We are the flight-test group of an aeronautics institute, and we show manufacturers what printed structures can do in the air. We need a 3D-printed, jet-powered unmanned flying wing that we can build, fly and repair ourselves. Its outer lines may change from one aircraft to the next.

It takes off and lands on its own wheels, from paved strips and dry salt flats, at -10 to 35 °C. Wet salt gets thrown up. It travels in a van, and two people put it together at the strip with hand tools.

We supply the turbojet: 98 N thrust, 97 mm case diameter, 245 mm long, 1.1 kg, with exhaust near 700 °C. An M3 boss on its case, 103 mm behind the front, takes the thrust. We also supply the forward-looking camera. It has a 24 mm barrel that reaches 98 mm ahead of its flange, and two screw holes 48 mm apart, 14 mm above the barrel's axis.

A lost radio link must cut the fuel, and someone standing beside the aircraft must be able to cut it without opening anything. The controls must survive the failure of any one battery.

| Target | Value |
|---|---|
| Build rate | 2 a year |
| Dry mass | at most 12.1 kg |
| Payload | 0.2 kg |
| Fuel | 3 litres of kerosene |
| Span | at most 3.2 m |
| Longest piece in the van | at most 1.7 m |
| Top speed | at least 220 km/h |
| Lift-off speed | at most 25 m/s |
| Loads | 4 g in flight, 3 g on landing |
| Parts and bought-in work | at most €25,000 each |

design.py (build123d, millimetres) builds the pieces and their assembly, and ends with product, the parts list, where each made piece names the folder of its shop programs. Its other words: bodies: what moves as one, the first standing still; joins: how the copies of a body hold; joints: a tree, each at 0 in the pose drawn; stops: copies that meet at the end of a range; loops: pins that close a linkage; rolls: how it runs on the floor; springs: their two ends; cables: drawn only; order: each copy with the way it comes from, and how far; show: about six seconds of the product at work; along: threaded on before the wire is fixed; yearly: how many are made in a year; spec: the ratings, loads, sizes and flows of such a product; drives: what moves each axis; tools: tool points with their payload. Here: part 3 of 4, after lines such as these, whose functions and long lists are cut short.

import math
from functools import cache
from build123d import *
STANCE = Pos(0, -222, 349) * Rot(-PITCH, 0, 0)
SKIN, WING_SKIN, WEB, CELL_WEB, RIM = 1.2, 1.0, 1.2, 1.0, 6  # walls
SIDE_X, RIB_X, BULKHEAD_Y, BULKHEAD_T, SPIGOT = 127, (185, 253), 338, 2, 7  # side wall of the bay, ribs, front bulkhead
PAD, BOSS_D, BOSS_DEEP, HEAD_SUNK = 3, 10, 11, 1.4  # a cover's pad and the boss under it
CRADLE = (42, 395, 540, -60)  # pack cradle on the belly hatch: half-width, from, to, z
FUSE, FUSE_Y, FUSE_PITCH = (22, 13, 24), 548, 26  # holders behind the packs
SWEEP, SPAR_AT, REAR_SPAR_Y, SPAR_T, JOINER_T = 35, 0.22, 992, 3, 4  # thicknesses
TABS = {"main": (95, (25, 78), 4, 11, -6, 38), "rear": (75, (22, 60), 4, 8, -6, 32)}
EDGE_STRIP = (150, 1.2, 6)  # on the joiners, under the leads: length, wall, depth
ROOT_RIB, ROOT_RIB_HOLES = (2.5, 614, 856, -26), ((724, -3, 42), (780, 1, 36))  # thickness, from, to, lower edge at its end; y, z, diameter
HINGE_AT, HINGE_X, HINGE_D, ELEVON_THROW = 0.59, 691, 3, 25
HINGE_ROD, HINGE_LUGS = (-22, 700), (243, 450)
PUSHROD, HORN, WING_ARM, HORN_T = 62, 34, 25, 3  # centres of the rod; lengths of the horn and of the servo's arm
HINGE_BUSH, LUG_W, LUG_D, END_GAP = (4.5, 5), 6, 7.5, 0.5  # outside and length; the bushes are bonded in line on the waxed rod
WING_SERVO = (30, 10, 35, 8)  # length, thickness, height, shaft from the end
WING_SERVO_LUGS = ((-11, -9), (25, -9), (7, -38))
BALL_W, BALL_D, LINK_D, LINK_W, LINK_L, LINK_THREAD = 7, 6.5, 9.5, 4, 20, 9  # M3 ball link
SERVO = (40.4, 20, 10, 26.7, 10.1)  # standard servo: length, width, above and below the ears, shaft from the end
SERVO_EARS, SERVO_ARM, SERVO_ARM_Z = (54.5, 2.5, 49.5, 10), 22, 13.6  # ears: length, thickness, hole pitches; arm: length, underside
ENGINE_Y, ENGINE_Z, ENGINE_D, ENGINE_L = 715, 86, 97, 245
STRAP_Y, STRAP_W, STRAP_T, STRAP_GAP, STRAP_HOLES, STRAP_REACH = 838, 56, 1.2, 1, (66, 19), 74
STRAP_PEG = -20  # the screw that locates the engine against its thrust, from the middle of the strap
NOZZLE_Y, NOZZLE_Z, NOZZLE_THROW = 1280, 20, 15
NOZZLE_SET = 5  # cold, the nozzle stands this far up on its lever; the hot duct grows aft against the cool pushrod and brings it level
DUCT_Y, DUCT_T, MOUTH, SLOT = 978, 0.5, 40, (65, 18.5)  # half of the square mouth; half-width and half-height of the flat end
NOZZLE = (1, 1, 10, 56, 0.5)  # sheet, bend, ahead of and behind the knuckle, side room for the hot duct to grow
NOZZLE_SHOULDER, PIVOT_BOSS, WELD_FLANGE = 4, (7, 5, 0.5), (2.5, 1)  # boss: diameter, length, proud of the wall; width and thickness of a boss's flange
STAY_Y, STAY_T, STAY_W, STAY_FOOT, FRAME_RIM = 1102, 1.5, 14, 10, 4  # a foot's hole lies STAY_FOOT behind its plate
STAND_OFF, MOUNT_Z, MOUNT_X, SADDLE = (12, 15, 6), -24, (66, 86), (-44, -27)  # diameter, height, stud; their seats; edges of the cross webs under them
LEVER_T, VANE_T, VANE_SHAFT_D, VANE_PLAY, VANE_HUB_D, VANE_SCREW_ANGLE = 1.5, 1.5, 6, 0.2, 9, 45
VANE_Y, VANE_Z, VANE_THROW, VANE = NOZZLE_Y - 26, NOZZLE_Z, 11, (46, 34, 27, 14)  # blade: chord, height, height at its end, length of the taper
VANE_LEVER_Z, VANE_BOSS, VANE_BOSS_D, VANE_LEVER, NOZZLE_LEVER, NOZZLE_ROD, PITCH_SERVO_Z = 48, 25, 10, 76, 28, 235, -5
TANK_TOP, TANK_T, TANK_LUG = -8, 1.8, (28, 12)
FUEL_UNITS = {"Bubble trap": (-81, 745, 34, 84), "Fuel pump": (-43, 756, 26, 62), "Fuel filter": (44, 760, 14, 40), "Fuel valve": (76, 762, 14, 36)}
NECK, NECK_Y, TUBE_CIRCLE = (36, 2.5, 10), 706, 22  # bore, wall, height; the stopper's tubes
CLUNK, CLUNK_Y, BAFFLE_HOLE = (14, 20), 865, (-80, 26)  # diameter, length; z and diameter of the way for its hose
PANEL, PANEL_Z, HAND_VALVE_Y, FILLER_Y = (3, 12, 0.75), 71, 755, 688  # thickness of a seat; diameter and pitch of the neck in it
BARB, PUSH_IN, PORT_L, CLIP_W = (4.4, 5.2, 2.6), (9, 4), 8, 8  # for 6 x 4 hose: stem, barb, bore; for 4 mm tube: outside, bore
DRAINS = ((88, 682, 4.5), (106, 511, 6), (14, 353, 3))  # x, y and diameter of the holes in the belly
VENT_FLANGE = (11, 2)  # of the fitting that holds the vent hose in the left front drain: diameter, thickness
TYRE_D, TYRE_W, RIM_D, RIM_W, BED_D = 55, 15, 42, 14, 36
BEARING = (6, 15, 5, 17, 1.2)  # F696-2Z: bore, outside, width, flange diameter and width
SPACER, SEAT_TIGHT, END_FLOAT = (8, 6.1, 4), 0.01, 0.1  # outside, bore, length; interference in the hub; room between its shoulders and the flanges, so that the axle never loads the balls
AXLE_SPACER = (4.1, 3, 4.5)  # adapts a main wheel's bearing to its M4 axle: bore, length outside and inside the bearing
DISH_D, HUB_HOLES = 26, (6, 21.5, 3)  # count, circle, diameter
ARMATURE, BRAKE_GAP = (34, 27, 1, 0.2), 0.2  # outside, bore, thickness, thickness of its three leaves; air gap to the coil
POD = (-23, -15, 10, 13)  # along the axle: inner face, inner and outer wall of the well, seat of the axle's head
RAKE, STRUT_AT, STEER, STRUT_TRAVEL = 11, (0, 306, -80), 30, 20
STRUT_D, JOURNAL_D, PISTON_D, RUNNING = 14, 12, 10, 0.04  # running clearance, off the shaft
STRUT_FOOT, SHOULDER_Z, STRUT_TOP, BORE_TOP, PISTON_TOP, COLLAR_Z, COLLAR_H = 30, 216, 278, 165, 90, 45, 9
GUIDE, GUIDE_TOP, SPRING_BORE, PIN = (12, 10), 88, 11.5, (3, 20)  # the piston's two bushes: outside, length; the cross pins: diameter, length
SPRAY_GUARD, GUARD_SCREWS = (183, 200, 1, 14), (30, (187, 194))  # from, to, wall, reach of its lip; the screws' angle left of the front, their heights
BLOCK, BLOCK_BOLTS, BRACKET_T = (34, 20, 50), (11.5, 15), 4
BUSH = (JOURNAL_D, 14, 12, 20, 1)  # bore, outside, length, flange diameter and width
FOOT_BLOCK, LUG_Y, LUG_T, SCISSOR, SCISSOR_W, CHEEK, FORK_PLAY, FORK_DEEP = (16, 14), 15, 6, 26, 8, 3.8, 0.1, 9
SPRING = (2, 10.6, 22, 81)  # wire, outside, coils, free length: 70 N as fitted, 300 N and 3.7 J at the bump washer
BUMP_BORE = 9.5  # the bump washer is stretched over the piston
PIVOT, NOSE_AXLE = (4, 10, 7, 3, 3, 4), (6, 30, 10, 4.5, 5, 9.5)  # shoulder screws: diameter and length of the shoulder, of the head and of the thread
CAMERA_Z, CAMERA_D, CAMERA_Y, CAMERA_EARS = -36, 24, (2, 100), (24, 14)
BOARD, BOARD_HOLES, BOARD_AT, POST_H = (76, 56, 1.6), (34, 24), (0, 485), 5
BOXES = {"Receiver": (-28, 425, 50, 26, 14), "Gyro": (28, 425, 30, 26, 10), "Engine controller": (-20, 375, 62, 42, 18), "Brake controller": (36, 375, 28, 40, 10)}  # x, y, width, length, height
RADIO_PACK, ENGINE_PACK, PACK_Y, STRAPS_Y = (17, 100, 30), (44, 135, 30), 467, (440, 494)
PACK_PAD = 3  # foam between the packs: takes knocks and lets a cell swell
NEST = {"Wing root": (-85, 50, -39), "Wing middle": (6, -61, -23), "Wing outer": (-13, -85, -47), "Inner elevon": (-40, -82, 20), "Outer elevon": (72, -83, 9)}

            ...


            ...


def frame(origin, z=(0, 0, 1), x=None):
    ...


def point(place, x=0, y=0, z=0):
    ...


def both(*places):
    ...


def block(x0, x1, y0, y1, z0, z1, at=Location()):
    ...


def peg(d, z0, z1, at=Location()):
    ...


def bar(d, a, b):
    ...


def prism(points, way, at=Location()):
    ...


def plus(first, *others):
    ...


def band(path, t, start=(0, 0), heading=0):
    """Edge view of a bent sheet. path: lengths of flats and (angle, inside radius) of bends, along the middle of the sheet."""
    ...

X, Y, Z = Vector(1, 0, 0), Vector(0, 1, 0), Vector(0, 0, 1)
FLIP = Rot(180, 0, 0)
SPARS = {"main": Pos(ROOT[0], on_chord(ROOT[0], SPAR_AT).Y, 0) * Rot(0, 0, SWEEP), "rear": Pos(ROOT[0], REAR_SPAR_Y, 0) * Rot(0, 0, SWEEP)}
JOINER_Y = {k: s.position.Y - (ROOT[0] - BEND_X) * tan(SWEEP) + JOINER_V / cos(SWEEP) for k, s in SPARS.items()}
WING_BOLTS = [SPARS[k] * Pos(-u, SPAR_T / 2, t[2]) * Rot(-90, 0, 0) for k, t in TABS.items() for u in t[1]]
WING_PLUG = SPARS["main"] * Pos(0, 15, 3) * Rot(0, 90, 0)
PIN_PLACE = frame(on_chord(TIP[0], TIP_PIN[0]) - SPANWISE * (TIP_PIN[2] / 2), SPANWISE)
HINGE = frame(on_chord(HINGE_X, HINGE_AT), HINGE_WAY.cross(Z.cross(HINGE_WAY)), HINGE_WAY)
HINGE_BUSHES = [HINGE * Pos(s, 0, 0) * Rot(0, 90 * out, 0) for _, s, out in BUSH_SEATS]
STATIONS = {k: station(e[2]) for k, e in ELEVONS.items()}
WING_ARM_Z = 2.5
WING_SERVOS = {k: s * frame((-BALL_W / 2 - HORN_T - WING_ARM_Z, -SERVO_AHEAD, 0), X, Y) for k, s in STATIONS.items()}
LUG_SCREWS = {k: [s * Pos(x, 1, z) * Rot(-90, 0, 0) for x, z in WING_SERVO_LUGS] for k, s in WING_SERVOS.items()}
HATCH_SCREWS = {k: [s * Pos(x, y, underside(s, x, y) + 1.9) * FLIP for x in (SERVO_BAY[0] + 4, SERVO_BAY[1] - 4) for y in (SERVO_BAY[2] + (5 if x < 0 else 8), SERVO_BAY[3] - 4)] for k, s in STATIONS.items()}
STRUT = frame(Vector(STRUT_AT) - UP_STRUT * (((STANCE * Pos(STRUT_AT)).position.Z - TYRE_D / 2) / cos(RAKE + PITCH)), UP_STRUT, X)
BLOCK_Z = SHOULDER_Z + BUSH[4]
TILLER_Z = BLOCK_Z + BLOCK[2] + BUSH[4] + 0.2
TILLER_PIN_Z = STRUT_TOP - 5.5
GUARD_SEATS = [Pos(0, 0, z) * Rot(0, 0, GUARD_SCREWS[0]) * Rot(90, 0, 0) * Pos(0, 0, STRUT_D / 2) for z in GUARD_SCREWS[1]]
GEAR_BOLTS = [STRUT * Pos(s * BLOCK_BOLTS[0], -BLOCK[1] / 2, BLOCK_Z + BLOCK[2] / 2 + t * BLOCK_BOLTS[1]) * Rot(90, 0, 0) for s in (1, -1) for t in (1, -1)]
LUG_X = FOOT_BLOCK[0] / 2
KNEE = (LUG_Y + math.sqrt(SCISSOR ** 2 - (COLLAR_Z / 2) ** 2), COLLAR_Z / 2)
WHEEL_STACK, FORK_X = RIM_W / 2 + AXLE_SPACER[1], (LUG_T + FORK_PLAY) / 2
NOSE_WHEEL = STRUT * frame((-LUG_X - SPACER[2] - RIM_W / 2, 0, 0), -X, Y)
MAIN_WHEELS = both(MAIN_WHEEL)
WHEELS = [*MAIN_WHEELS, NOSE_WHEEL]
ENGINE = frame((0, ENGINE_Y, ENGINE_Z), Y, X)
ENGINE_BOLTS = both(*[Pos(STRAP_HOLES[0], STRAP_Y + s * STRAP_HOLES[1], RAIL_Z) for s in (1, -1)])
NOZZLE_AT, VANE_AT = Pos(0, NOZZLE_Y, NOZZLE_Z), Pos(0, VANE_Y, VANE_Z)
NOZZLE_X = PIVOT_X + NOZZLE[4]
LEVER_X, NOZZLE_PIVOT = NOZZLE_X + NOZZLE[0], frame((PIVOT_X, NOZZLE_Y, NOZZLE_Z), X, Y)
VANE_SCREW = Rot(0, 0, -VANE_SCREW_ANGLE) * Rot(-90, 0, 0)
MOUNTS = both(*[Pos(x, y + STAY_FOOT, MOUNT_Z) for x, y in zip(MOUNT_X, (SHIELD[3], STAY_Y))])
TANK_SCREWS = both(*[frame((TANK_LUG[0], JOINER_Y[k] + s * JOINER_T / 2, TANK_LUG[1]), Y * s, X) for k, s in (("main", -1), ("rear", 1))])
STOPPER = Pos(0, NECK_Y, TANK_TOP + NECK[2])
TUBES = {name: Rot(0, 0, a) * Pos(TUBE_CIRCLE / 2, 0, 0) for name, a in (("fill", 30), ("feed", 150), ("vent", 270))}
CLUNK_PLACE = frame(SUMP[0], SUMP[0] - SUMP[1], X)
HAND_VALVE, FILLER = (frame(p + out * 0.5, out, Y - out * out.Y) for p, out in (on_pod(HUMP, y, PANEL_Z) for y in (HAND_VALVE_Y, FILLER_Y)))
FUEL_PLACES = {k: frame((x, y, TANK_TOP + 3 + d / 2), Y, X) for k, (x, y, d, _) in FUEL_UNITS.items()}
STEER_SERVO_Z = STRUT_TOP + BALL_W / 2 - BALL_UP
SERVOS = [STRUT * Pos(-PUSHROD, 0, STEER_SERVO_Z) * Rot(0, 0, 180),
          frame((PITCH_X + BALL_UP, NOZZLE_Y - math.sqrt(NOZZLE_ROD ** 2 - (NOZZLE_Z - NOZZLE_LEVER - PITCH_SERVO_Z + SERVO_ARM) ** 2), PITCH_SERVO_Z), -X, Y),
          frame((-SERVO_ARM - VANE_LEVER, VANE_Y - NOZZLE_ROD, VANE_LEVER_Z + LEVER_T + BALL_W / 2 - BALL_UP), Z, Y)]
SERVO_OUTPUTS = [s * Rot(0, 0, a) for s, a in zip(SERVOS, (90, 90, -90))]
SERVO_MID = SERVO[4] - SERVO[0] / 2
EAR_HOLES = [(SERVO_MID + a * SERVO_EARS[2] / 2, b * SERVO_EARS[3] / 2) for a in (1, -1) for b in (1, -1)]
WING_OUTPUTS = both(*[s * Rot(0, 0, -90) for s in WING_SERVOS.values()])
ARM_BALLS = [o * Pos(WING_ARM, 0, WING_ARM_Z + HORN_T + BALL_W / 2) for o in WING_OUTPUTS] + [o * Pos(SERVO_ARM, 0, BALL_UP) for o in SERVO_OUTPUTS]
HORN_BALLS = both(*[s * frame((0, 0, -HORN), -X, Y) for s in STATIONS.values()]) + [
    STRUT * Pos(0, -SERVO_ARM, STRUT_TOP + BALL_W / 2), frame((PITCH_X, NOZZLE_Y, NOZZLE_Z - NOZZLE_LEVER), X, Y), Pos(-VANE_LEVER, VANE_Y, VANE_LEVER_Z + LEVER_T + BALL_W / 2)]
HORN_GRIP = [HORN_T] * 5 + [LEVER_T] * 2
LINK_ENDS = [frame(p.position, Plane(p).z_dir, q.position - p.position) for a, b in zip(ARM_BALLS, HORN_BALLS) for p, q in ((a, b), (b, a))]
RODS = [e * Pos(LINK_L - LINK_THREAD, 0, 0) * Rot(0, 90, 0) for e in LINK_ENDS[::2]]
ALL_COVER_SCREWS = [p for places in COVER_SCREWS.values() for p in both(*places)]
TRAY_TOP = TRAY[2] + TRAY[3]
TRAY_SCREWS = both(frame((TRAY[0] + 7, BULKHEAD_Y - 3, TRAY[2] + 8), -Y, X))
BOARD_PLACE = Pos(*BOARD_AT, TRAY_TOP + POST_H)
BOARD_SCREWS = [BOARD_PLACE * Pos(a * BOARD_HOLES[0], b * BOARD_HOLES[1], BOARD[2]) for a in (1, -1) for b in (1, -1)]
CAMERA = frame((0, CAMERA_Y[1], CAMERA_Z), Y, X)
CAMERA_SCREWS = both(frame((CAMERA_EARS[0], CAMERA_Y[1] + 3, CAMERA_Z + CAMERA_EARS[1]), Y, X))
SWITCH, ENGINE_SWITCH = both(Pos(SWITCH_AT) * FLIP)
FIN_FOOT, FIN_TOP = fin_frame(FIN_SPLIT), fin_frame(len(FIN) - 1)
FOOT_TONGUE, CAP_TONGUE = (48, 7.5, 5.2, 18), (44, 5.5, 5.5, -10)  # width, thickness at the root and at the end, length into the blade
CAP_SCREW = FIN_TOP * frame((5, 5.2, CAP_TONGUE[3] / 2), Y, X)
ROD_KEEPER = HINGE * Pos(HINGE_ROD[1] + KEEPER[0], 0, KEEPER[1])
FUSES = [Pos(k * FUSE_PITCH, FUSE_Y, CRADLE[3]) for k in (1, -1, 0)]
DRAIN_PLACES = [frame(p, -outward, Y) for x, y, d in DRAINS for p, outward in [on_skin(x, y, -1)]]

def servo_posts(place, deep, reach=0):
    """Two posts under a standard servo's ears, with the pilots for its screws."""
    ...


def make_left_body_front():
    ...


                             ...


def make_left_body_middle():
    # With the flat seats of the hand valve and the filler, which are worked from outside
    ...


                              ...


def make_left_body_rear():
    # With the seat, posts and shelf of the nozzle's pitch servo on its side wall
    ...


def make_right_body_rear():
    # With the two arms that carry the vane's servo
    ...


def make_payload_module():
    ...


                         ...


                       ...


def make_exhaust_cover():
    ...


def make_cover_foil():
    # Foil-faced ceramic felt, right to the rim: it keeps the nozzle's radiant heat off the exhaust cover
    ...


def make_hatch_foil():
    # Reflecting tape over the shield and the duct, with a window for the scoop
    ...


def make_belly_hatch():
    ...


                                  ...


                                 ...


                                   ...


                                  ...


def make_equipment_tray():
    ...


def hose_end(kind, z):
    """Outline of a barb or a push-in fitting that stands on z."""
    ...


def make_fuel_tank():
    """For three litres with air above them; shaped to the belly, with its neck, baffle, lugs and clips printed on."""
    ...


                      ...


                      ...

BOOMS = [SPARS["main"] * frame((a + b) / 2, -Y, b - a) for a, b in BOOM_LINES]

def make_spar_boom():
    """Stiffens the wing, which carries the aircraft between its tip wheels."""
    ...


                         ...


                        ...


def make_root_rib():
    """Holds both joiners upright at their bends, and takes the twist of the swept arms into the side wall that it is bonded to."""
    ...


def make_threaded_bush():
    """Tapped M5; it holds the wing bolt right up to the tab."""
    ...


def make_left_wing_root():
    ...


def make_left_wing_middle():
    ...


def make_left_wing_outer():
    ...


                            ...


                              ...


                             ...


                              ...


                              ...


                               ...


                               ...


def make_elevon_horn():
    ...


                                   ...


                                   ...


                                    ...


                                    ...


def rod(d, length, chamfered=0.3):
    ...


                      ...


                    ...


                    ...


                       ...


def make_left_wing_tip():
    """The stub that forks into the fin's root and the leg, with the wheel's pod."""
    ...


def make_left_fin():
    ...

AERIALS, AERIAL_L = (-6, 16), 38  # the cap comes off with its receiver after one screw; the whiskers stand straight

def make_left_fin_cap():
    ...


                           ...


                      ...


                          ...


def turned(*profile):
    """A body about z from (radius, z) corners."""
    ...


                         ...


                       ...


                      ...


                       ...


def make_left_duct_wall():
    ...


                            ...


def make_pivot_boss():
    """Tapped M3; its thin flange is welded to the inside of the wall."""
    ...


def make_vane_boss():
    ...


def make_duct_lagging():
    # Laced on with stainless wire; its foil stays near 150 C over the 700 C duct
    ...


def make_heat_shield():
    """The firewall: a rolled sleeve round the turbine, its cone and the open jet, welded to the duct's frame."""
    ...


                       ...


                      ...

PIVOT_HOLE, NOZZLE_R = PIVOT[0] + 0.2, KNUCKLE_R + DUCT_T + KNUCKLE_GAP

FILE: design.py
NOZZLE_TAPER = math.degrees(math.atan2(NOZZLE_R, NOZZLE[3]) - math.asin(SLOT[1] / math.hypot(NOZZLE_R, NOZZLE[3])))  # the lips stand at the edges of the jet


def nozzle_cheek():
    """Corners of a shell's side, along and square to its roof."""
    t, r, ahead, behind, _ = NOZZLE
    return [(-ahead, NOZZLE_R - r), *[tuple(point(Rot(2 * NOZZLE_TAPER, 0, 0), 0, y, -NOZZLE_R - t))[1:] for y in (-ahead, behind)], (behind, NOZZLE_R - r)]


def make_nozzle():
    """One of the two like shells of the nozzle, which narrows to the jet's height and so turns it from the first degree."""
    t, r, ahead, behind, _ = NOZZLE
    with BuildPart() as shell:
        extrude(Plane.XZ.offset(ahead) * band([2 * NOZZLE_X - r, (-90, r)], t, (-NOZZLE_X, NOZZLE_R + t / 2)), amount=ahead + behind, dir=Y)
        with BuildSketch(Plane.YZ.offset(NOZZLE_X)):
            Polygon(*nozzle_cheek(), align=None)
            Circle(PIVOT_HOLE / 2, mode=Mode.SUBTRACT)
        extrude(amount=t)
    return shell.part


def lever(length, hub, hole, t=LEVER_T, end=4.5, end_hole=3.2):
    """A flat lever along x, lying on z = 0."""
    lean = math.degrees(math.asin((hub - end) / length))
    with BuildPart() as arm:
        with BuildSketch():
            Circle(hub)
            Polygon((hub * sin(lean), -hub * cos(lean)), (length + end * sin(lean), -end * cos(lean)), (length + end * sin(lean), end * cos(lean)), (hub * sin(lean), hub * cos(lean)), align=None)
            Circle(hole / 2, mode=Mode.SUBTRACT)
            with Locations((length, 0)):
                Circle(end)
                Circle(end_hole / 2, mode=Mode.SUBTRACT)
        extrude(amount=t)
    return arm.part


def make_nozzle_lever(): return lever(NOZZLE_LEVER, 7, PIVOT_HOLE + 0.4)
def make_vane_lever(): return lever(VANE_LEVER, 7, 5)  # plug-welded to its shaft


VANE_COLLAR, VANE_GROOVE = (10, VANE_BOSS + 0.2, VANE_LEVER_Z - VANE_Z), (5, -VANE_BOSS - 0.3, 0.75)  # diameter, from, to; diameter, top, width for DIN 6799 5
VANE_END = VANE_GROOVE[1] - 3


def make_vane_shaft():
    r, (d, z0, z1), (g, z, w) = VANE_SHAFT_D / 2, VANE_COLLAR, VANE_GROOVE
    with BuildPart() as shaft:
        add(turned((0, VANE_END), (r - 0.4, VANE_END), (r, VANE_END + 0.4), (r, z - w), (g / 2, z - w), (g / 2, z), (r, z), (r, z0), (d / 2, z0), (d / 2, z1), (0, z1)))
        add(peg(3, -9, 9, VANE_SCREW), mode=Mode.SUBTRACT)  # M3
    return shaft.part


def make_vane_hub():
    """Carries the blade; its cross screw is reached through the duct's end."""
    with BuildPart() as hub:
        Cylinder(VANE_HUB_D / 2, VANE[1])
        Hole(VANE_SHAFT_D / 2 + 0.05)
        add(peg(3.1, -9, 9, VANE_SCREW), mode=Mode.SUBTRACT)
    return hub.part


def make_yaw_vane():
    chord, height, end, taper = VANE
    with BuildPart() as vane:
        with BuildSketch() as side:
            Polygon(*[(x, s * h / 2) for s in (-1, 1) for x, h in ((0, height), (chord - taper, height), (chord, end))[::-s]], align=None)
            fillet(side.vertices().group_by(Axis.X)[-1], 4)
        extrude(amount=VANE_T)
    return vane.part


# ================= Landing gear
def across(d, y=0, z=0):
    return bar(d, (-20, y, z), (20, y, z))


def make_strut():
    r, j, b = STRUT_D / 2, (JOURNAL_D - RUNNING) / 2, GUIDE[0] / 2
    with BuildPart() as strut:
        add(turned((b + 0.3, STRUT_FOOT), (r - 0.4, STRUT_FOOT), (r, STRUT_FOOT + 0.4), (r, SHOULDER_Z), (j, SHOULDER_Z), (j, STRUT_TOP - 0.5), (j - 0.5, STRUT_TOP), (0, STRUT_TOP),
                   (0, BORE_TOP), (SPRING_BORE / 2, BORE_TOP), (SPRING_BORE / 2, GUIDE_TOP), (b, GUIDE_TOP), (b, STRUT_FOOT + 0.3)))
        add([across(PIN[0], z=COLLAR_Z), across(PIN[0], z=TILLER_PIN_Z)], mode=Mode.SUBTRACT)
        add([plus(peg(3, -6, 1, p), peg(2.5, -7.5, 0, p)) for p in GUARD_SEATS], mode=Mode.SUBTRACT)  # M3
    return strut.part


PISTON_SLOT = (PIN[0] + 0.4, STRUT_TRAVEL + 2)  # width, centres: the pin stops the leg's rebound, and never meets the lower end
SLOT_Z = COLLAR_Z + (PIN[0] - PISTON_SLOT[0] - PISTON_SLOT[1]) / 2


def make_piston():
    r, low = (PISTON_D - RUNNING) / 2, -FOOT_BLOCK[1] / 2
    with BuildPart() as piston:
        add(turned((0, low), (r, low), (r, PISTON_TOP - 0.3), (r - 0.3, PISTON_TOP), (0, PISTON_TOP)))
        with BuildSketch(Plane.YZ):
            Circle(NOSE_AXLE[0] / 2 + 0.01)
            with Locations((0, SLOT_Z)):
                SlotCenterToCenter(*PISTON_SLOT[::-1], rotation=90)
        extrude(amount=PISTON_D, both=True, mode=Mode.SUBTRACT)
    return piston.part

def make_spray_guard():
    """Its lip keeps what the wheel throws up out of the belly's slot."""
    z0, z1, wall, reach = SPRAY_GUARD
    r = STRUT_D / 2 + 0.1
    with BuildPart() as guard:
        add([peg(2 * (r + wall), z0, z1), lever(reach - 4, r + 3, 2, 2, 4, 2).moved(Pos(0, 0, z1 - 2) * Rot(0, 0, GUARD_SCREWS[0] - 90))])
        add([peg(2 * r, 0, 300), *[peg(3.2, -2, 3, p) for p in GUARD_SEATS]], mode=Mode.SUBTRACT)
    return guard.part


def make_strut_spring():
    return turned((SPRING[1] / 2 - SPRING[0], 0), (SPRING[1] / 2, 0), (SPRING[1] / 2, BORE_TOP - PISTON_TOP), (SPRING[1] / 2 - SPRING[0], BORE_TOP - PISTON_TOP))


def lugged(outline, h, bore, cross):
    """A boss with a cross hole, and behind it the lug for a scissor link."""
    with BuildPart() as boss:
        with BuildSketch() as plan:
            add(outline)
            with Locations((0, LUG_Y - 3)):
                RectangleRounded(LUG_T, 14, 1.5)
            fillet([v for v in plan.vertices() if abs(abs(v.X) - LUG_T / 2) < 0.01 and v.Y < LUG_Y], 1.6)
            Circle(bore / 2, mode=Mode.SUBTRACT)
        extrude(amount=h / 2, both=True)
        add([across(PIVOT_EYE, LUG_Y), across(cross)], mode=Mode.SUBTRACT)
    return boss.part


COLLAR_W, PIVOT_EYE = STRUT_D + 5, PIVOT[0] + 0.03


def make_strut_collar(): return lugged(Circle(COLLAR_W / 2), COLLAR_H, STRUT_D + 0.04, PIN[0])
def make_axle_block(): return lugged(RectangleRounded(FOOT_BLOCK[0], FOOT_BLOCK[0], 2), FOOT_BLOCK[1], PISTON_D, NOSE_AXLE[0] + 0.02)


def scissor_link(forks):
    """A link along x with a fork at each of these ends; a fork's far cheek is tapped M3. An end without one is a tongue."""
    with BuildPart() as link:
        with BuildSketch():
            with Locations((SCISSOR / 2, 0)):
                SlotCenterToCenter(SCISSOR, SCISSOR_W)
        extrude(amount=FORK_X + CHEEK, both=True)
        for x in (0, SCISSOR):
            with BuildSketch(Plane.XZ):
                if x in forks:
                    with Locations((x, 0)):
                        RectangleRounded(2 * FORK_DEEP, 2 * FORK_X, 1.5)
                else:
                    with Locations((x, 0)), GridLocations(0, 2 * LUG_T, 1, 2):
                        Rectangle(2 * FORK_DEEP, LUG_T)
            extrude(amount=SCISSOR_W, both=True, mode=Mode.SUBTRACT)
            add([peg(PIVOT_EYE, -FORK_X, 9, Pos(x, 0, 0)), peg(3, -9, 0, Pos(x, 0, 0))], mode=Mode.SUBTRACT)
    return link.part


def make_upper_scissor_link(): return scissor_link((0, SCISSOR))
def make_lower_scissor_link(): return scissor_link((0,))


def make_gear_block():
    with BuildPart() as housing:
        with BuildSketch(Plane.XZ):
            RectangleRounded(BLOCK[0], BLOCK[2], 3)
            with GridLocations(2 * BLOCK_BOLTS[0], 2 * BLOCK_BOLTS[1], 2, 2):
                Circle(2.25, mode=Mode.SUBTRACT)
        extrude(amount=BLOCK[1] / 2, both=True)
        Hole(BUSH[1] / 2)
        chamfer([e for e in housing.edges().filter_by(GeomType.CIRCLE) if abs(e.radius - BUSH[1] / 2) < 0.01], 0.4)
    return housing.part


def make_steering_bracket():
    # Carries the steering servo beside the gear block
    w, top, out = BLOCK[0] / 2, BLOCK_Z + BLOCK[2], -PUSHROD - SERVO[4] - 9
    with BuildPart() as bracket:
        with BuildSketch(Plane.XZ.offset(-BLOCK[1] / 2)):
            Polygon((w, BLOCK_Z), (w, top), (-w, top), (-w - 3, STEER_SERVO_Z), (out, STEER_SERVO_Z), (out, STEER_SERVO_Z - 11), (-w, BLOCK_Z), align=None)
            with Locations((0, top - BLOCK[2] / 2)), GridLocations(2 * BLOCK_BOLTS[0], 2 * BLOCK_BOLTS[1], 2, 2):
                Circle(2.25, mode=Mode.SUBTRACT)
        extrude(amount=BRACKET_T, dir=Y)
        add(servo_posts(STRUT.inverse() * SERVOS[0], 10))
    return bracket.part


def make_tiller():
    with BuildPart() as tiller:
        with Locations((0, 0, (TILLER_Z + STRUT_TOP) / 2)):
            Cylinder(PIN[1] / 2, STRUT_TOP - TILLER_Z)
        add(lever(SERVO_ARM, 9, 8, HORN_T, 5, 3.3).moved(Pos(0, 0, STRUT_TOP - HORN_T) * Rot(0, 0, -90)))
        add([peg(JOURNAL_D + 0.2, 0, 300), across(PIN[0] - 0.08, z=TILLER_PIN_Z)], mode=Mode.SUBTRACT)
    return tiller.part


DISH_Z, RIM_LIP = (RIM_W - END_FLOAT) / 2 - BEARING[4], 1.5


def make_wheel_hub():
    half = [((BEARING[1] - SEAT_TIGHT) / 2, DISH_Z - 0.3), (BEARING[1] / 2 + 0.3, DISH_Z), (DISH_D / 2, DISH_Z), (DISH_D / 2, RIM_W / 2), (RIM_D / 2 - 0.5, RIM_W / 2), (RIM_D / 2, RIM_W / 2 - 0.5), (RIM_D / 2, RIM_W / 2 - RIM_LIP), (BED_D / 2, RIM_W / 2 - RIM_LIP)]
    with BuildPart() as hub:
        add(turned(*half, *[(r, -z) for r, z in half[::-1]]))
        with PolarLocations(HUB_HOLES[1] / 2, HUB_HOLES[0]):
            Hole(HUB_HOLES[2] / 2)
    return hub.part


def make_bearing_spacer(): return ring(*SPACER[:2], 0, SPACER[2])


def make_axle_spacer():
    """Its sleeve carries the inner ring, and its shoulder bears on that ring only."""
    (bore, length, sleeve), r, seat = AXLE_SPACER, SPACER[0] / 2, BEARING[0] / 2 - 0.005
    return turned((bore / 2, 0), (r, 0), (r, length), (seat, length), (seat, length + sleeve), (bore / 2, length + sleeve))


def make_power_board():
    with BuildPart() as board:
        with BuildSketch():
            RectangleRounded(*BOARD[:2], 3)
            with GridLocations(2 * BOARD_HOLES[0], 2 * BOARD_HOLES[1], 2, 2):
                Circle(1.35, mode=Mode.SUBTRACT)
        extrude(amount=BOARD[2])
    return board.part


# ================= Bought parts
@cache
def socket_screw(d, length, head, height, key, crown=0):
    """ISO 4762, or with a crown ISO 7380."""
    with BuildPart() as screw:
        add(turned((0, -length), (d / 2 - 0.12 * d, -length), (d / 2, 0.12 * d - length), (d / 2, 0), (head / 2, 0),
                   *([(head / 2, 0.15 * height), (0.4 * head, 0.6 * height), (crown / 2, height)] if crown else [(head / 2, 0.9 * height), (0.46 * head, height)]), (0, height)))
        with BuildSketch(Plane.XY.offset(height)):
            RegularPolygon(key / 2, 6, major_radius=False)
        extrude(amount=-0.55 * height, mode=Mode.SUBTRACT)
    return screw.part


def cap_screw(d, length): return socket_screw(d, length, {3: 5.5, 4: 7, 5: 8.5}[d], d, {3: 2.5, 4: 3, 5: 4}[d])
def button_screw(d, length): return socket_screw(d, length, 1.9 * d, 0.55 * d, {3: 2, 4: 2.5}[d], 0.9 * d)


@cache
def tapping_screw(d, length):
    with BuildPart() as screw:
        add(turned((0, -length), (0.1 * d, -length), (d / 2, 0.8 * d - length), (d / 2, 0), (0.95 * d, 0), (0.95 * d, 0.48 * d), (0.63 * d, 0.83 * d), (0, 0.83 * d)))
        with Locations((0, 0, 0.83 * d)):
            Box(d, 0.25 * d, 0.8 * d, mode=Mode.SUBTRACT)
            Box(0.25 * d, d, 0.8 * d, mode=Mode.SUBTRACT)
    return screw.part


def ring(outside, bore, z0, z1): return turned((bore / 2, z0), (outside / 2, z0), (outside / 2, z1), (bore / 2, z1))


def nut(d, flats, height, collar=0):
    with BuildPart() as piece:
        with BuildSketch():
            RegularPolygon(flats / 2, 6, major_radius=False)
        extrude(amount=height)
        if collar:
            add(peg(0.92 * flats, height, height + collar))
        Hole(d / 2)
    return piece.part


def make_keeper_screw():
    with BuildPart() as screw:
        add(turned((0, -8), (0.1, -8), (1.25, -5), (1.25, -1.25), (2.5, 0), (0, 0)))
        Box(2.6, 0.6, 2, mode=Mode.SUBTRACT)
        Box(0.6, 2.6, 2, mode=Mode.SUBTRACT)
    return screw.part


def shoulder_screw(d, length, head, height, size, thread):
    with BuildPart() as screw:
        add(turned((0, -thread), (size / 2, -thread), (size / 2, 0), (d / 2, 0), (d / 2, length), (head / 2, length), (head / 2, length + height), (0, length + height)))
        with BuildSketch(Plane.XY.offset(length + height)):
            RegularPolygon(d / 4, 6, major_radius=False)
        extrude(amount=-d / 2, mode=Mode.SUBTRACT)
    return screw.part


def make_pivot_screw(): return shoulder_screw(*PIVOT)
def make_nozzle_pivot(): return shoulder_screw(PIVOT[0], NOZZLE_SHOULDER, *PIVOT[2:])
def make_nose_axle(): return shoulder_screw(*NOSE_AXLE)


def make_stand_off():
    d, height, stud = STAND_OFF
    return turned((0, -stud), (2, -stud), (2, 0), (d / 2, 0), (d / 2, height), (2, height), (2, height - stud - 1), (0, height - stud - 1))


def make_vane_clip():
    with BuildPart() as clip:
        add(ring(11, VANE_GROOVE[0], 0, 0.7))
        add(block(0, 9, -2.05, 2.05, -1, 1), mode=Mode.SUBTRACT)
    return clip.part


@cache
def make_link_socket():
    with BuildPart() as socket:
        Cylinder(LINK_D / 2, LINK_W)
        add([bar(3.8, (2, 0, 0), (9, 0, 0)), bar(5.5, (8, 0, 0), (LINK_L, 0, 0))])
        Sphere(BALL_D / 2 + 0.03, mode=Mode.SUBTRACT)
        add(bar(3, (LINK_L - LINK_THREAD - 1, 0, 0), (LINK_L + 1, 0, 0)), mode=Mode.SUBTRACT)
    return socket.part


@cache
def make_link_ball():
    with BuildPart() as ball:
        Sphere(BALL_D / 2)
        Cylinder(2.3, BALL_W)
        Hole(1.55)
    return ball.part


def make_wing_servo_case():
    length, t, height, shaft = WING_SERVO
    with BuildPart() as case:
        with BuildSketch():
            with Locations((length / 2 - shaft, 0)):
                RectangleRounded(length, t, 1.5)
        extrude(amount=-height)
        with BuildSketch(Plane.XZ):
            with Locations(*WING_SERVO_LUGS):
                RectangleRounded(7, 7, 2)
                Circle(1.2, mode=Mode.SUBTRACT)
        extrude(amount=1, both=True)
        add(peg(5.2, -2, 1), mode=Mode.SUBTRACT)
    return case.part


def servo_output(spline, low, arm_z, length):
    """The output spline with its aluminium arm, tapped M3."""
    with BuildPart() as output:
        add([peg(spline, low, arm_z + HORN_T + 0.8), lever(length, spline / 2 + 1.6, 2, HORN_T, 3.4, 3).moved(Pos(0, 0, arm_z))])
    return output.part


def make_wing_servo_output(): return servo_output(5, -2, WING_ARM_Z, WING_ARM)
def make_servo_output(): return servo_output(5.9, SERVO[2] - 0.4, SERVO_ARM_Z, SERVO_ARM)


def make_servo_case():
    with BuildPart() as case:
        with BuildSketch(Plane.XY.offset(-SERVO[3])):
            with Locations((SERVO_MID, 0)):
                RectangleRounded(*SERVO[:2], 1)
        extrude(amount=SERVO[2] + SERVO[3])
        with BuildSketch():
            with Locations((SERVO_MID, 0)):
                RectangleRounded(SERVO_EARS[0], SERVO[1] - 1, 1.6)
            with Locations(*EAR_HOLES):
                Circle(1.65, mode=Mode.SUBTRACT)
        extrude(amount=SERVO_EARS[1])
        add(peg(13, SERVO[2] - 1, SERVO[2] + 1.6))
        add(peg(6.1, SERVO[2] - 0.4, 20), mode=Mode.SUBTRACT)
    return case.part


def vanes(count, r0, r1, z0, z1, t=1, twist=0):
    return [block(r0, r1, -t / 2, t / 2, (z0 - z1) / 2, (z1 - z0) / 2, Rot(0, 0, 360 * k / count) * Pos(0, 0, (z0 + z1) / 2) * Rot(twist, 0, 0)) for k in range(count)]


def make_engine_starter():
    with BuildPart() as starter:
        add(turned((0, 0), (6, 1), (11, 6), (13, 14), (13, 50), (0, 50)))
        add(vanes(3, 12, 34, 44, 47, 4))
        add(make_engine_cowl(), mode=Mode.SUBTRACT)
    return starter.part


@cache
def make_engine_cowl():
    r = ENGINE_D / 2
    return turned((32, 47), (36, 45), (42, 49), (47, 60), (r, 72), (r, 90), (44, 90), (44, 84), (35, 84), (28, 78), (25, 68), (25, 58), (28, 51))


ENGINE_BOSS = frame((0, 0, STRAP_Y + STRAP_PEG - ENGINE_Y), -Y)


def make_engine_case():
    """Outer case and exhaust cone, with diffuser, shaft tunnel, flame tube and guide vanes."""
    r = ENGINE_D / 2
    with BuildPart() as case:
        add(turned((r, 90), (r, 190), (44, 200), (35, 206), (29, ENGINE_L), (28, ENGINE_L), (34, 207), (34, 196), (43, 196), (r - 1, 189), (r - 1, 90)))
        add(turned((5.05, 91), (43, 91), (43, 96), (12, 99), (10, 180), (21, 190), (21, 196), (5.05, 196), (5.05, 188), (7, 188), (7, 99), (5.05, 99)))
        add(turned((19, 189), (17, 112), (43, 112), (43, 186), (34.5, 196.5), (33.5, 196.5), (42, 185.5), (42, 113), (18, 113), (20, 189.5)))
        add([turned((0, 209), (20, 209), (13, 232), (0, ENGINE_L - 2)), *vanes(9, 42, r - 0.5, 92, 95), *vanes(3, 10, 32.5, 214, 220)])
        add(peg(7, 42, r - 0.5, ENGINE_BOSS))
        add(peg(3, 40, r + 1, ENGINE_BOSS), mode=Mode.SUBTRACT)
    return case.part


def make_engine_rotor():
    with BuildPart() as rotor:
        add(turned((0, 52), (6, 54), (8, 68), (16, 82), (33, 88), (33, 90), (5, 90), (5, 197), (22, 197), (22, 205), (0, 205)))
        for k in range(12):
            add(prism([(6, -0.4, 60), (24, -0.4, 60), (24, -0.4, 68.5), (27, -0.4, 78.5), (32.5, -0.4, 84), (32.5, -0.4, 89), (6, -0.4, 89)], Y * 0.8, Rot(0, 0, 30 * k)))
        add(vanes(19, 20, 33, 197.5, 204.5, 0.9, 40))
    return rotor.part


def in_line(d, length, ends=("push-in", "push-in")):
    """A round body with a port at each end."""
    e = length / 2
    front, rear = ([(d / 2, e - 1), (d / 2 - 1, e), *hose_end(kind, e), (bore, e + PORT_L), (bore, e), (1.2, e)] for kind in ends for bore in [(BARB[2] if kind == "barb" else PUSH_IN[1]) / 2])
    return turned(*[(r, -z) for r, z in front[::-1]], *rear)


def fuel_unit(name, fitting=None, ends=("push-in", "push-in")):
    with BuildPart() as unit:
        add(in_line(*FUEL_UNITS[name][2:], ends))
        if fitting:
            add(fitting)
    return unit.part


def make_fuel_pump(): return fuel_unit("Fuel pump", ends=("push-in", "barb"))
def make_fuel_filter(): return fuel_unit("Fuel filter")
def make_bubble_trap(): return fuel_unit("Bubble trap", ends=("barb", "barb"))
def make_fuel_valve(): return fuel_unit("Fuel valve", bar(10, (0, -3, 0), (0, -20, 0)))


VALVE_BODY = (14, 40, -PANEL[0] - 10)  # diameter, length, its axis under the skin


def make_hand_valve():
    d, length, z = VALVE_BODY
    with BuildPart() as valve:
        add(in_line(d, length).moved(Pos(0, 0, z) * Rot(0, 90, 0)))
        add(turned((0, z + 3), (6.5, z + 3), (8, -PANEL[0] - 2), (8, -PANEL[0]), (PANEL[1] / 2, -PANEL[0]), (PANEL[1] / 2, 4), (0, 4)))
        with Locations((0, 0, 10)):  # quarter-turn key
            Box(11, 3, 12)
    return valve.part


FILLER_L = 20


def make_filler_valve():
    r, bore = PANEL[1] / 2, BARB[2] / 2
    return turned((3, 4), (r, 4), (r, -PANEL[0]), (8, -PANEL[0]), (8, -FILLER_L), *[(u, -z) for u, z in hose_end("barb", FILLER_L)], (bore, -FILLER_L - PORT_L), (bore, -FILLER_L), (0, -FILLER_L), (0, 0), (3, 0))


def make_vent_fitting():
    shank, bore, seat = DRAINS[1][2] / 2 - 0.05, BARB[2] / 2, SKIN + 0.1
    top = seat + VENT_FLANGE[1]
    return turned((bore, 0), (shank, 0), (shank, seat), (VENT_FLANGE[0] / 2, seat), (VENT_FLANGE[0] / 2, top), *hose_end("barb", top), (bore, top + PORT_L))


STOPPER_CAP, STOPPER_L = 2, NECK[2] + TANK_T + 2


def make_tank_stopper():
    """Its screw draws two plates together and swells the rubber between them in the neck."""
    r, top = NECK[0] / 2, hose_end("barb", STOPPER_CAP)
    tube = turned((0, -STOPPER_L - PORT_L), *[(u, -z) for u, z in hose_end("barb", STOPPER_L)[::-1]], *top, (0, STOPPER_CAP + PORT_L))
    with BuildPart() as stopper:
        add(turned((0, -STOPPER_L), (r - 1, -STOPPER_L), (r + 0.5, 2 - STOPPER_L), (r + 0.5, 0), (r + NECK[1], 0), (r + NECK[1], STOPPER_CAP), (3.5, STOPPER_CAP), (3, STOPPER_CAP + 2.5), (0, STOPPER_CAP + 2.5)))
        add([tube.moved(TUBES["feed"]), *[turned((0, STOPPER_CAP), *top, (0, STOPPER_CAP + PORT_L)).moved(TUBES[k]) for k in ("fill", "vent")]])
        with Locations(*TUBES.values()):
            Hole(BARB[2] / 2)
    return stopper.part


def make_clunk():
    (d, length), bore = CLUNK, BARB[2] / 2
    return turned((bore, -length), (d / 2 - 2, -length), (d / 2, 2 - length), (d / 2, -2), (d / 2 - 2, 0), *hose_end("barb", 0), (bore, PORT_L))


def make_edge_strip():
    length, wall, depth = EDGE_STRIP
    with BuildPart() as strip:
        with BuildSketch(Plane.YZ):
            with Locations((0, (wall - depth) / 2)):
                RectangleRounded(JOINER_T + 2 * wall, depth + wall, 1)
            Rectangle(JOINER_T, depth + 1, align=(Align.CENTER, Align.MAX), mode=Mode.SUBTRACT)
        extrude(amount=length / 2, both=True)
    return strip.part


def make_tyre():
    with BuildPart() as tyre:
        Torus((TYRE_D - TYRE_W) / 2, TYRE_W / 2)
        Cylinder(BED_D / 2, TYRE_W, mode=Mode.SUBTRACT)
        add([peg(RIM_D, RIM_W / 2 - RIM_LIP, 9), peg(RIM_D, -9, RIM_LIP - RIM_W / 2)], mode=Mode.SUBTRACT)
    return tyre.part


RACE = [(4.2, -3.7), (3.7, -2.5), (4.2, -1.3)]  # the row of balls


def make_bearing_inner(): return turned((BEARING[0] / 2, -BEARING[2]), (4.2, -BEARING[2]), *RACE, (4.2, 0), (BEARING[0] / 2, 0))


def make_bearing_outer():
    _, d, w, flange, t = BEARING
    return turned((4.25, 0.3 - w), (6.6, 0.3 - w), (6.6, -w), (d / 2, -w), (d / 2, -t), (flange / 2, -t), (flange / 2, 0), (6.6, 0), (6.6, -0.3), (4.25, -0.3), *[(r + 0.05, z) for r, z in RACE[::-1]])


def make_brake_coil():
    face = -RIM_W / 2 - sum(ARMATURE[2:]) - BRAKE_GAP
    with BuildPart() as coil:
        add(turned((2.1, POD[1]), (16.5, POD[1]), (16.5, face), (5, face), (5, -WHEEL_STACK), (2.1, -WHEEL_STACK)))
        add(block(-17.2, 17.2, -10, -3, POD[1], POD[1] + 3))  # torque plate, keyed in the pod's slot
    return coil.part


def make_brake_disc():
    """Only its three pins are fast in the hub; the ring floats on tangent leaves, which carry the torque and let the coil draw it across the gap."""
    (d, bore, t, leaf), r, face = ARMATURE, HUB_HOLES[1] / 2, -RIM_W / 2
    with BuildPart() as armature:
        add(ring(d, bore, face - leaf - t, face - leaf))
        for turn in (Rot(0, 0, a) for a in (0, 120, 240)):
            add([block(r - 2, r + 2, -2, 11, face - leaf, face, turn), peg(HUB_HOLES[2] - 0.04, face - leaf, face + 6, turn * Pos(r, 0, 0))])
    return armature.part


def make_strut_bush():
    bore, d, length, flange, t = BUSH
    return turned((bore / 2 + 0.01, t), (flange / 2, t), (flange / 2, 0), (d / 2, 0), (d / 2, t - length), (bore / 2 + 0.01, t - length))


def make_camera():
    r, front = CAMERA_D / 2, CAMERA_Y[0] - CAMERA_Y[1]
    with BuildPart() as camera:
        add(turned((0, front + 2), (r - 2.5, front + 2), (r - 2.5, front), (r - 0.5, front), (r, front + 1), (r, front + 22), (r - 1, front + 22), (r - 1, front + 25), (r, front + 25), (r, 0), (0, 0)))
        with BuildSketch():
            with Locations((0, -8)):
                RectangleRounded(34, 40, 5)
        extrude(amount=50)
        with BuildSketch():
            with Locations((0, -CAMERA_EARS[1])):
                SlotCenterToCenter(2 * CAMERA_EARS[0], 9)
                with GridLocations(2 * CAMERA_EARS[0], 0, 2, 1):
                    Circle(1.65, mode=Mode.SUBTRACT)
        extrude(amount=3)
    return camera.part


def make_camera_lens():
    r, front = CAMERA_D / 2 - 2.5, CAMERA_Y[0] - CAMERA_Y[1]
    return turned((0, front - 0.4), (r / 2, front), (r, front + 1), (r, front + 2), (0, front + 2))


def case(w, length, h, r=2):
    with BuildPart() as unit:
        Box(w, length, h, align=(Align.CENTER, Align.CENTER, Align.MIN))
        fillet(unit.edges().filter_by(Axis.Y), r)
    return unit.part


PACK_SOCKET = (10, 6, 8, 43)  # width, thickness, height, aft of the pack's middle


def pack(w, length, h):
    """A pack with its keyed socket on top."""
    with BuildPart() as unit:
        add(case(w, length, h))
        with Locations((0, PACK_SOCKET[3], h + PACK_SOCKET[2] / 2)):
            Box(*PACK_SOCKET[:3])
    return unit.part


def make_fuse_holder():
    with BuildPart() as holder:
        add(case(*FUSE, 1.5))
        with Locations((0, FUSE[1] / 2, FUSE[2] / 2)):  # cap over the fuse
            Box(14, 6, 14)
    return holder.part


def electronics(name):
    """A boxed unit with its row of keyed sockets on top."""
    _, _, w, length, h = BOXES[name]
    with BuildPart() as unit:
        add(case(w, length, h))
        with Locations((0, length / 2 - 6, h)), GridLocations(7, 0, int(w / 7) - 1, 1):
            Box(5.5, 8, 10, mode=Mode.SUBTRACT)
    return unit.part


def make_fin_receiver():
    with BuildPart() as unit:
        add(block(AERIALS[0] - 4, AERIALS[1] + 4, -2.5, 2.5, CAP_TONGUE[3] - 22, CAP_TONGUE[3]))
        add([peg(1.2, CAP_TONGUE[3], AERIAL_L, Pos(x, 0, 0)) for x in AERIALS])
    return unit.part


def make_pack_strap():
    w, h = 2 * CRADLE[0], ENGINE_PACK[2] + 2
    with BuildPart() as strap:
        with BuildSketch(Plane.XZ):
            with Locations((0, h / 2 - 2)):
                RectangleRounded(w + 2.4, h + 2.4, 1.5)
                Rectangle(w, h, mode=Mode.SUBTRACT)
        extrude(amount=8, both=True)
    return strap.part


def make_switch():
    with BuildPart() as switch:
        add([block(-6.5, 6.5, -6, 6, -14, -3), peg(6, -3, 5), peg(3, 5, 14)])
        with Locations((0, 0, -16)), GridLocations(4.7, 4.8, 2, 2):
            Box(0.8, 2, 4)
    return switch.part


def make_engine_switch():
    with BuildPart() as switch:
        add([block(-14, 14, -8, 8, -21, -PANEL[0]), peg(PANEL[1], -PANEL[0], 4), peg(5, 4, 18)])
        with Locations((0, 0, -24)), GridLocations(16, 0, 2, 1):
            Box(0.8, 6.3, 6)
    return switch.part


def make_wing_socket(): return turned((0, 0), (6.5, 0), (6.5, 16), (5, 16), (5, 7), (0, 7))
def make_wing_plug(): return turned((0, 7), (4.4, 7), (5, 8), (5, 16), (6.5, 16), (6.5, 26), (4.5, 32), (0, 32))


def make_hinge_bush(): return ring(HINGE_BUSH[0], HINGE_D + 0.04, -HINGE_BUSH[1], 0)
def make_cover_screw(): return button_screw(3, 8)
def make_cover_insert(): return ring(4, 3, -4, 0)
def make_insert(): return ring(5, 4, -6, 0)
def make_engine_bolt(): return cap_screw(4, 10)
def make_gear_bolt(): return cap_screw(4, 30)
def make_wing_bolt(): return cap_screw(5, 10)
def make_main_axle(): return button_screw(4, 35)
def make_axle_nut(): return nut(NOSE_AXLE[4], 8, 3.3, 1.7)
def make_vane_screw(): return cap_screw(3, 8)
def make_duct_screw(): return button_screw(4, 8)
def make_arm_screw(): return cap_screw(3, 10)
def make_horn_screw(): return cap_screw(3, 14)
def make_horn_nut(): return nut(3, 5.5, 2.4, 1.3)
def make_jam_nut(): return nut(3, 5.5, 1.5)
def make_engine_screw(): return cap_screw(3, 6)
def make_guard_screw(): return cap_screw(3, 6)
def make_piston_bush(): return ring(GUIDE[0], PISTON_D + 0.02, -GUIDE[1], 0)
def make_bump_washer(): return ring(FOOT_BLOCK[0], BUMP_BORE, FOOT_BLOCK[1] / 2, STRUT_FOOT - STRUT_TRAVEL)
def make_stop_pin(): return rod(*PIN)
def make_tiller_pin(): return rod(*PIN)
def make_small_tapping_screw(): return tapping_screw(2.2, 6.5)
def make_tapping_screw(): return tapping_screw(2.9, 9.5)
def make_tank_screw(): return tapping_screw(2.9, 13)
def make_switch_nut(): return nut(6, 8, 1.6)
def make_panel_nut(): return nut(PANEL[1], 15, 2.5)
def make_radio_pack(): return pack(*RADIO_PACK)
def make_engine_pack(): return pack(*ENGINE_PACK)
def make_pack_pad(): return block(-PACK_PAD / 2, PACK_PAD / 2, -RADIO_PACK[1] / 2, RADIO_PACK[1] / 2, 0, RADIO_PACK[2])
def make_receiver(): return electronics("Receiver")
def make_gyro(): return electronics("Gyro")
def make_engine_controller(): return electronics("Engine controller")
def make_brake_controller(): return electronics("Brake controller")


# ================= Every copy's place in the aircraft's axes
HOME = Location()
BALLS = [p for pair in zip(ARM_BALLS, HORN_BALLS) for p in pair]
BEARINGS = [w * turn * Pos(0, 0, RIM_W / 2) for w in WHEELS for turn in (HOME, FLIP)]
PIVOTS = [STRUT * frame((-FORK_X, *p), X, Y) for p in ((LUG_Y, COLLAR_Z), KNEE, (LUG_Y, 0))]
SMALL_SCREWS = [*both(*LUG_SCREWS["inner"], *LUG_SCREWS["outer"]), *both(*HATCH_SCREWS["inner"], *HATCH_SCREWS["outer"]), *BOARD_SCREWS]
SERVO_SCREWS = [s * Pos(x, y, SERVO_EARS[1]) for s in SERVOS for x, y in EAR_HOLES]
AXLE_INSERTS = [w * Pos(0, 0, POD[0]) * FLIP for w in MAIN_WHEELS]
GEAR_INSERTS = [p * Pos(0, 0, -BLOCK[1] - BRACKET_T) for p in GEAR_BOLTS]
PLACES = {
    **{f"{side} {name.lower()}": [Rot(a, s * b, s * c).inverse()] for name, (a, b, c) in NEST.items() for side, s in (("Left", 1), ("Right", -1))},
    "Cover screw": [p * Pos(0, 0, -HEAD_SUNK) for p in ALL_COVER_SCREWS], "Cover insert": [p * Pos(0, 0, -PAD) for p in ALL_COVER_SCREWS],
    "Insert": [*ENGINE_BOLTS, *GEAR_INSERTS, *AXLE_INSERTS, *MOUNTS], "Small tapping screw": SMALL_SCREWS,
    "Tapping screw": [*SERVO_SCREWS, *TRAY_SCREWS, *CAMERA_SCREWS], "Tank screw": TANK_SCREWS, "Keeper screw": both(CAP_SCREW, ROD_KEEPER),
    "Spar boom": both(*BOOMS), "Edge strip": [Pos(0, JOINER_Y[k], t[5]) for k, t in TABS.items()], "Fuse holder": FUSES,
    "Root rib": [Pos(s * (SIDE_X - 0.1 - ROOT_RIB[0] / 2), 0, 0) for s in (1, -1)],
    "Main spar": both(SPARS["main"]), "Rear spar": both(SPARS["rear"]), "Tip pin": both(PIN_PLACE), "Hinge rod": both(HINGE * Pos(HINGE_ROD[0], 0, 0) * Rot(0, 90, 0)),
    "Wing bolt": both(*WING_BOLTS), "Threaded bush": both(*[p * Pos(0, 0, -SPAR_T - JOINER_T) * FLIP for p in WING_BOLTS]),
    "Wing socket": both(WING_PLUG), "Wing plug": both(WING_PLUG), "Fin receiver": both(FIN_TOP),
    "Hinge bush": both(*HINGE_BUSHES), "Elevon horn": both(*[s * Pos((BALL_W + HORN_T) / 2, 0, 0) * Rot(0, 0, 90) for s in STATIONS.values()]),
    "Wing servo case": both(*WING_SERVOS.values()), "Wing servo output": WING_OUTPUTS, "Servo case": SERVOS, "Servo output": SERVO_OUTPUTS,
    "Jam nut": [e * Pos(LINK_L, 0, 0) * Rot(0, 90, 0) for e in LINK_ENDS], "Link ball": BALLS, "Link socket": LINK_ENDS, "Pushrod": RODS[:5], "Nozzle rod": RODS[5:],
    "Arm screw": [p * Pos(0, 0, BALL_W / 2) for p in ARM_BALLS], "Horn screw": [p * Pos(0, 0, BALL_W / 2) for p in HORN_BALLS],
    "Horn nut": [p * Pos(0, 0, -BALL_W / 2 - grip) * FLIP for p, grip in zip(HORN_BALLS, HORN_GRIP)],
    **{f"Engine {name}": [ENGINE] for name in ("starter", "cowl", "case", "rotor")},
    "Engine strap": [Pos(0, STRAP_Y, ENGINE_Z)], "Strap foot": [Pos(0, STRAP_Y, ENGINE_Z) * Rot(0, 180, 0)],

    "Engine screw": [Pos(0, STRAP_Y + STRAP_PEG, ENGINE_Z + ENGINE_D / 2 + STRAP_T)], "Engine bolt": [p * Pos(0, 0, STRAP_T if p.position.X > 0 else 2 * STRAP_T + STRAP_GAP) for p in ENGINE_BOLTS],
    "Stand off": MOUNTS, "Duct screw": [p * Pos(0, 0, STAND_OFF[1] + STAY_T) for p in MOUNTS], "Pivot boss": both(NOZZLE_PIVOT), "Nozzle pivot": both(NOZZLE_PIVOT), "Pivot screw": PIVOTS,
    "Nozzle": [NOZZLE_AT * Rot(NOZZLE_SET, 0, 0) * Rot(0, a, 0) * Rot(-NOZZLE_TAPER, 0, 0) for a in (0, 180)], "Nozzle lever": [frame((LEVER_X, NOZZLE_Y, NOZZLE_Z), X, -Z)],
    "Vane boss": [VANE_AT * turn * Pos(0, 0, SLOT[1] + DUCT_T) for turn in (HOME, FLIP)], "Vane hub": [VANE_AT], "Vane screw": [VANE_AT * VANE_SCREW * Pos(0, 0, VANE_HUB_D / 2)],
    "Vane shaft": [VANE_AT], "Vane lever": [Pos(0, VANE_Y, VANE_LEVER_Z) * Rot(0, 0, 180)], "Yaw vane": [VANE_AT * frame((-VANE_T / 2, VANE_HUB_D / 2, 0), X, Y)],
    "Vane clip": [VANE_AT * Pos(0, 0, VANE_GROOVE[1] - VANE_GROOVE[2])],
    **{name: [place] for name, place in FUEL_PLACES.items()}, "Tank stopper": [STOPPER], "Clunk": [CLUNK_PLACE], "Hand valve": [HAND_VALVE], "Filler valve": [FILLER], "Panel nut": [HAND_VALVE, FILLER, ENGINE_SWITCH],
    **{name: [STRUT] for name in ("Strut", "Piston", "Axle block", "Bump washer", "Spray guard", "Tiller", "Steering bracket")},
    "Gear block": [STRUT * Pos(0, 0, BLOCK_Z + BLOCK[2] / 2)], "Gear bolt": GEAR_BOLTS, "Strut bush": [STRUT * Pos(0, 0, BLOCK_Z) * FLIP, STRUT * Pos(0, 0, BLOCK_Z + BLOCK[2])],
    "Strut collar": [STRUT * Pos(0, 0, COLLAR_Z)], "Guard screw": [STRUT * p * Pos(0, 0, SPRAY_GUARD[2] + 0.1) for p in GUARD_SEATS],
    "Piston bush": [STRUT * Pos(0, 0, z) * FLIP for z in (GUIDE_TOP - GUIDE[1], STRUT_FOOT)], "Axle nut": [STRUT * frame((LUG_X, 0, 0), X, Y)],
    "Strut spring": [STRUT * Pos(0, 0, PISTON_TOP)], **{name: [STRUT * Pos(-PIN[1] / 2, 0, z) * Rot(0, 90, 0)] for name, z in (("Tiller pin", TILLER_PIN_Z), ("Stop pin", COLLAR_Z))},
    **{f"{name} scissor link": [STRUT * frame((0, LUG_Y, z), X, (0, KNEE[0] - LUG_Y, KNEE[1] - z))] for name, z in (("Upper", COLLAR_Z), ("Lower", 0))},
    "Wheel hub": WHEELS, "Tyre": WHEELS, "Bearing inner": BEARINGS, "Bearing outer": BEARINGS,
    "Bearing spacer": [*[w * Pos(0, 0, -SPACER[2] / 2) for w in WHEELS], NOSE_WHEEL * Pos(0, 0, -RIM_W / 2 - SPACER[2])],
    "Axle spacer": [w * turn * Pos(0, 0, -WHEEL_STACK) for w in MAIN_WHEELS for turn in (HOME, FLIP)],
    "Brake coil": [w * Rot(0, 0, a) for w, a in zip(MAIN_WHEELS, (0, 180))], "Brake disc": MAIN_WHEELS, "Main axle": [w * Pos(0, 0, POD[3]) for w in MAIN_WHEELS], "Nose axle": [NOSE_WHEEL * Pos(0, 0, RIM_W / 2 - NOSE_AXLE[1])],
    "Camera": [CAMERA], "Camera lens": [CAMERA], "Power board": [BOARD_PLACE], "Switch": [SWITCH], "Switch nut": [SWITCH], "Engine switch": [ENGINE_SWITCH],
    **{name: [Pos(*box[:2], TRAY_TOP)] for name, box in BOXES.items()},
    "Pack pad": both(Pos((ENGINE_PACK[0] + PACK_PAD) / 2, PACK_Y, CRADLE[3])), "Vent fitting": [DRAIN_PLACES[1]],
    "Radio pack": both(Pos((ENGINE_PACK[0] + RADIO_PACK[0]) / 2 + PACK_PAD, PACK_Y, CRADLE[3])), "Engine pack": [Pos(0, PACK_Y, CRADLE[3])], "Pack strap": [Pos(0, y, CRADLE[3]) for y in STRAPS_Y],
}


def places(name):
    """Where a piece's copies stand on the floor; one that is not listed is built in the aircraft's axes."""
    return [STANCE * p for p in PLACES.get(name, [HOME])]


if __name__ == "__main__":
    assembly = Compound(children=[
        STANCE * make_left_body_front(),  # Left body front-1
        STANCE * make_right_body_front(),  # Right body front-1
        STANCE * make_left_body_middle(),  # Left body middle-1
        STANCE * make_right_body_middle(),  # Right body middle-1
        STANCE * make_left_body_rear(),  # Left body rear-1
        STANCE * make_right_body_rear(),  # Right body rear-1
        STANCE * make_payload_module(),  # Payload module-1
        STANCE * make_engine_hatch(),  # Engine hatch-1
        STANCE * make_duct_hatch(),  # Duct hatch-1
        STANCE * make_exhaust_cover(),  # Exhaust cover-1
        STANCE * make_cover_foil(),  # Cover foil-1
        STANCE * make_hatch_foil(),  # Hatch foil-1
        STANCE * make_belly_hatch(),  # Belly hatch-1
        STANCE * make_left_front_bolt_cover(),  # Left front bolt cover-1
        STANCE * make_left_rear_bolt_cover(),  # Left rear bolt cover-1
        STANCE * make_right_front_bolt_cover(),  # Right front bolt cover-1
        STANCE * make_right_rear_bolt_cover(),  # Right rear bolt cover-1
        STANCE * make_equipment_tray(),  # Equipment tray-1
        STANCE * make_fuel_tank(),  # Fuel tank-1
        *[place * make_main_spar() for place in places("Main spar")],  # Main spar
        *[place * make_rear_spar() for place in places("Rear spar")],  # Rear spar
        *[place * make_spar_boom() for place in places("Spar boom")],  # Spar boom
        STANCE * make_front_joiner(),  # Front joiner-1
        STANCE * make_rear_joiner(),  # Rear joiner-1
        *[place * make_root_rib() for place in places("Root rib")],  # Root rib
        *[place * make_threaded_bush() for place in places("Threaded bush")],  # Threaded bush
        places("Left wing root")[0] * make_left_wing_root(),  # Left wing root-1
        places("Left wing middle")[0] * make_left_wing_middle(),  # Left wing middle-1
        places("Left wing outer")[0] * make_left_wing_outer(),  # Left wing outer-1
        places("Right wing root")[0] * make_right_wing_root(),  # Right wing root-1
        places("Right wing middle")[0] * make_right_wing_middle(),  # Right wing middle-1
        places("Right wing outer")[0] * make_right_wing_outer(),  # Right wing outer-1
        places("Left inner elevon")[0] * make_left_inner_elevon(),  # Left inner elevon-1
        places("Left outer elevon")[0] * make_left_outer_elevon(),  # Left outer elevon-1
        places("Right inner elevon")[0] * make_right_inner_elevon(),  # Right inner elevon-1
        places("Right outer elevon")[0] * make_right_outer_elevon(),  # Right outer elevon-1
        *[place * make_elevon_horn() for place in places("Elevon horn")],  # Elevon horn
        STANCE * make_left_inner_servo_hatch(),  # Left inner servo hatch-1
        STANCE * make_left_outer_servo_hatch(),  # Left outer servo hatch-1
        STANCE * make_right_inner_servo_hatch(),  # Right inner servo hatch-1
        STANCE * make_right_outer_servo_hatch(),  # Right outer servo hatch-1
        *[place * make_hinge_rod() for place in places("Hinge rod")],  # Hinge rod
        *[place * make_hinge_bush() for place in places("Hinge bush")],  # Hinge bush
        *[place * make_tip_pin() for place in places("Tip pin")],  # Tip pin
        *[place * make_pushrod() for place in places("Pushrod")],  # Pushrod
        *[place * make_nozzle_rod() for place in places("Nozzle rod")],  # Nozzle rod
        STANCE * make_left_wing_tip(),  # Left wing tip-1
        STANCE * make_left_fin(),  # Left fin-1
        STANCE * make_left_fin_cap(),  # Left fin cap-1
        STANCE * make_right_wing_tip(),  # Right wing tip-1
        STANCE * make_right_fin(),  # Right fin-1
        STANCE * make_right_fin_cap(),  # Right fin cap-1
        places("Engine strap")[0] * make_engine_strap(),  # Engine strap-1
        places("Strap foot")[0] * make_strap_foot(),  # Strap foot-1
        STANCE * make_heat_shield(),  # Heat shield-1
        STANCE * make_duct_roof(),  # Duct roof-1
        STANCE * make_duct_floor(),  # Duct floor-1
        STANCE * make_left_duct_wall(),  # Left duct wall-1
        STANCE * make_right_duct_wall(),  # Right duct wall-1
        STANCE * make_duct_frame(),  # Duct frame-1
        STANCE * make_duct_stay(),  # Duct stay-1
        STANCE * make_duct_lagging(),  # Duct lagging-1
        *[place * make_pivot_boss() for place in places("Pivot boss")],  # Pivot boss
        *[place * make_vane_boss() for place in places("Vane boss")],  # Vane boss
        *[place * make_stand_off() for place in places("Stand off")],  # Stand off
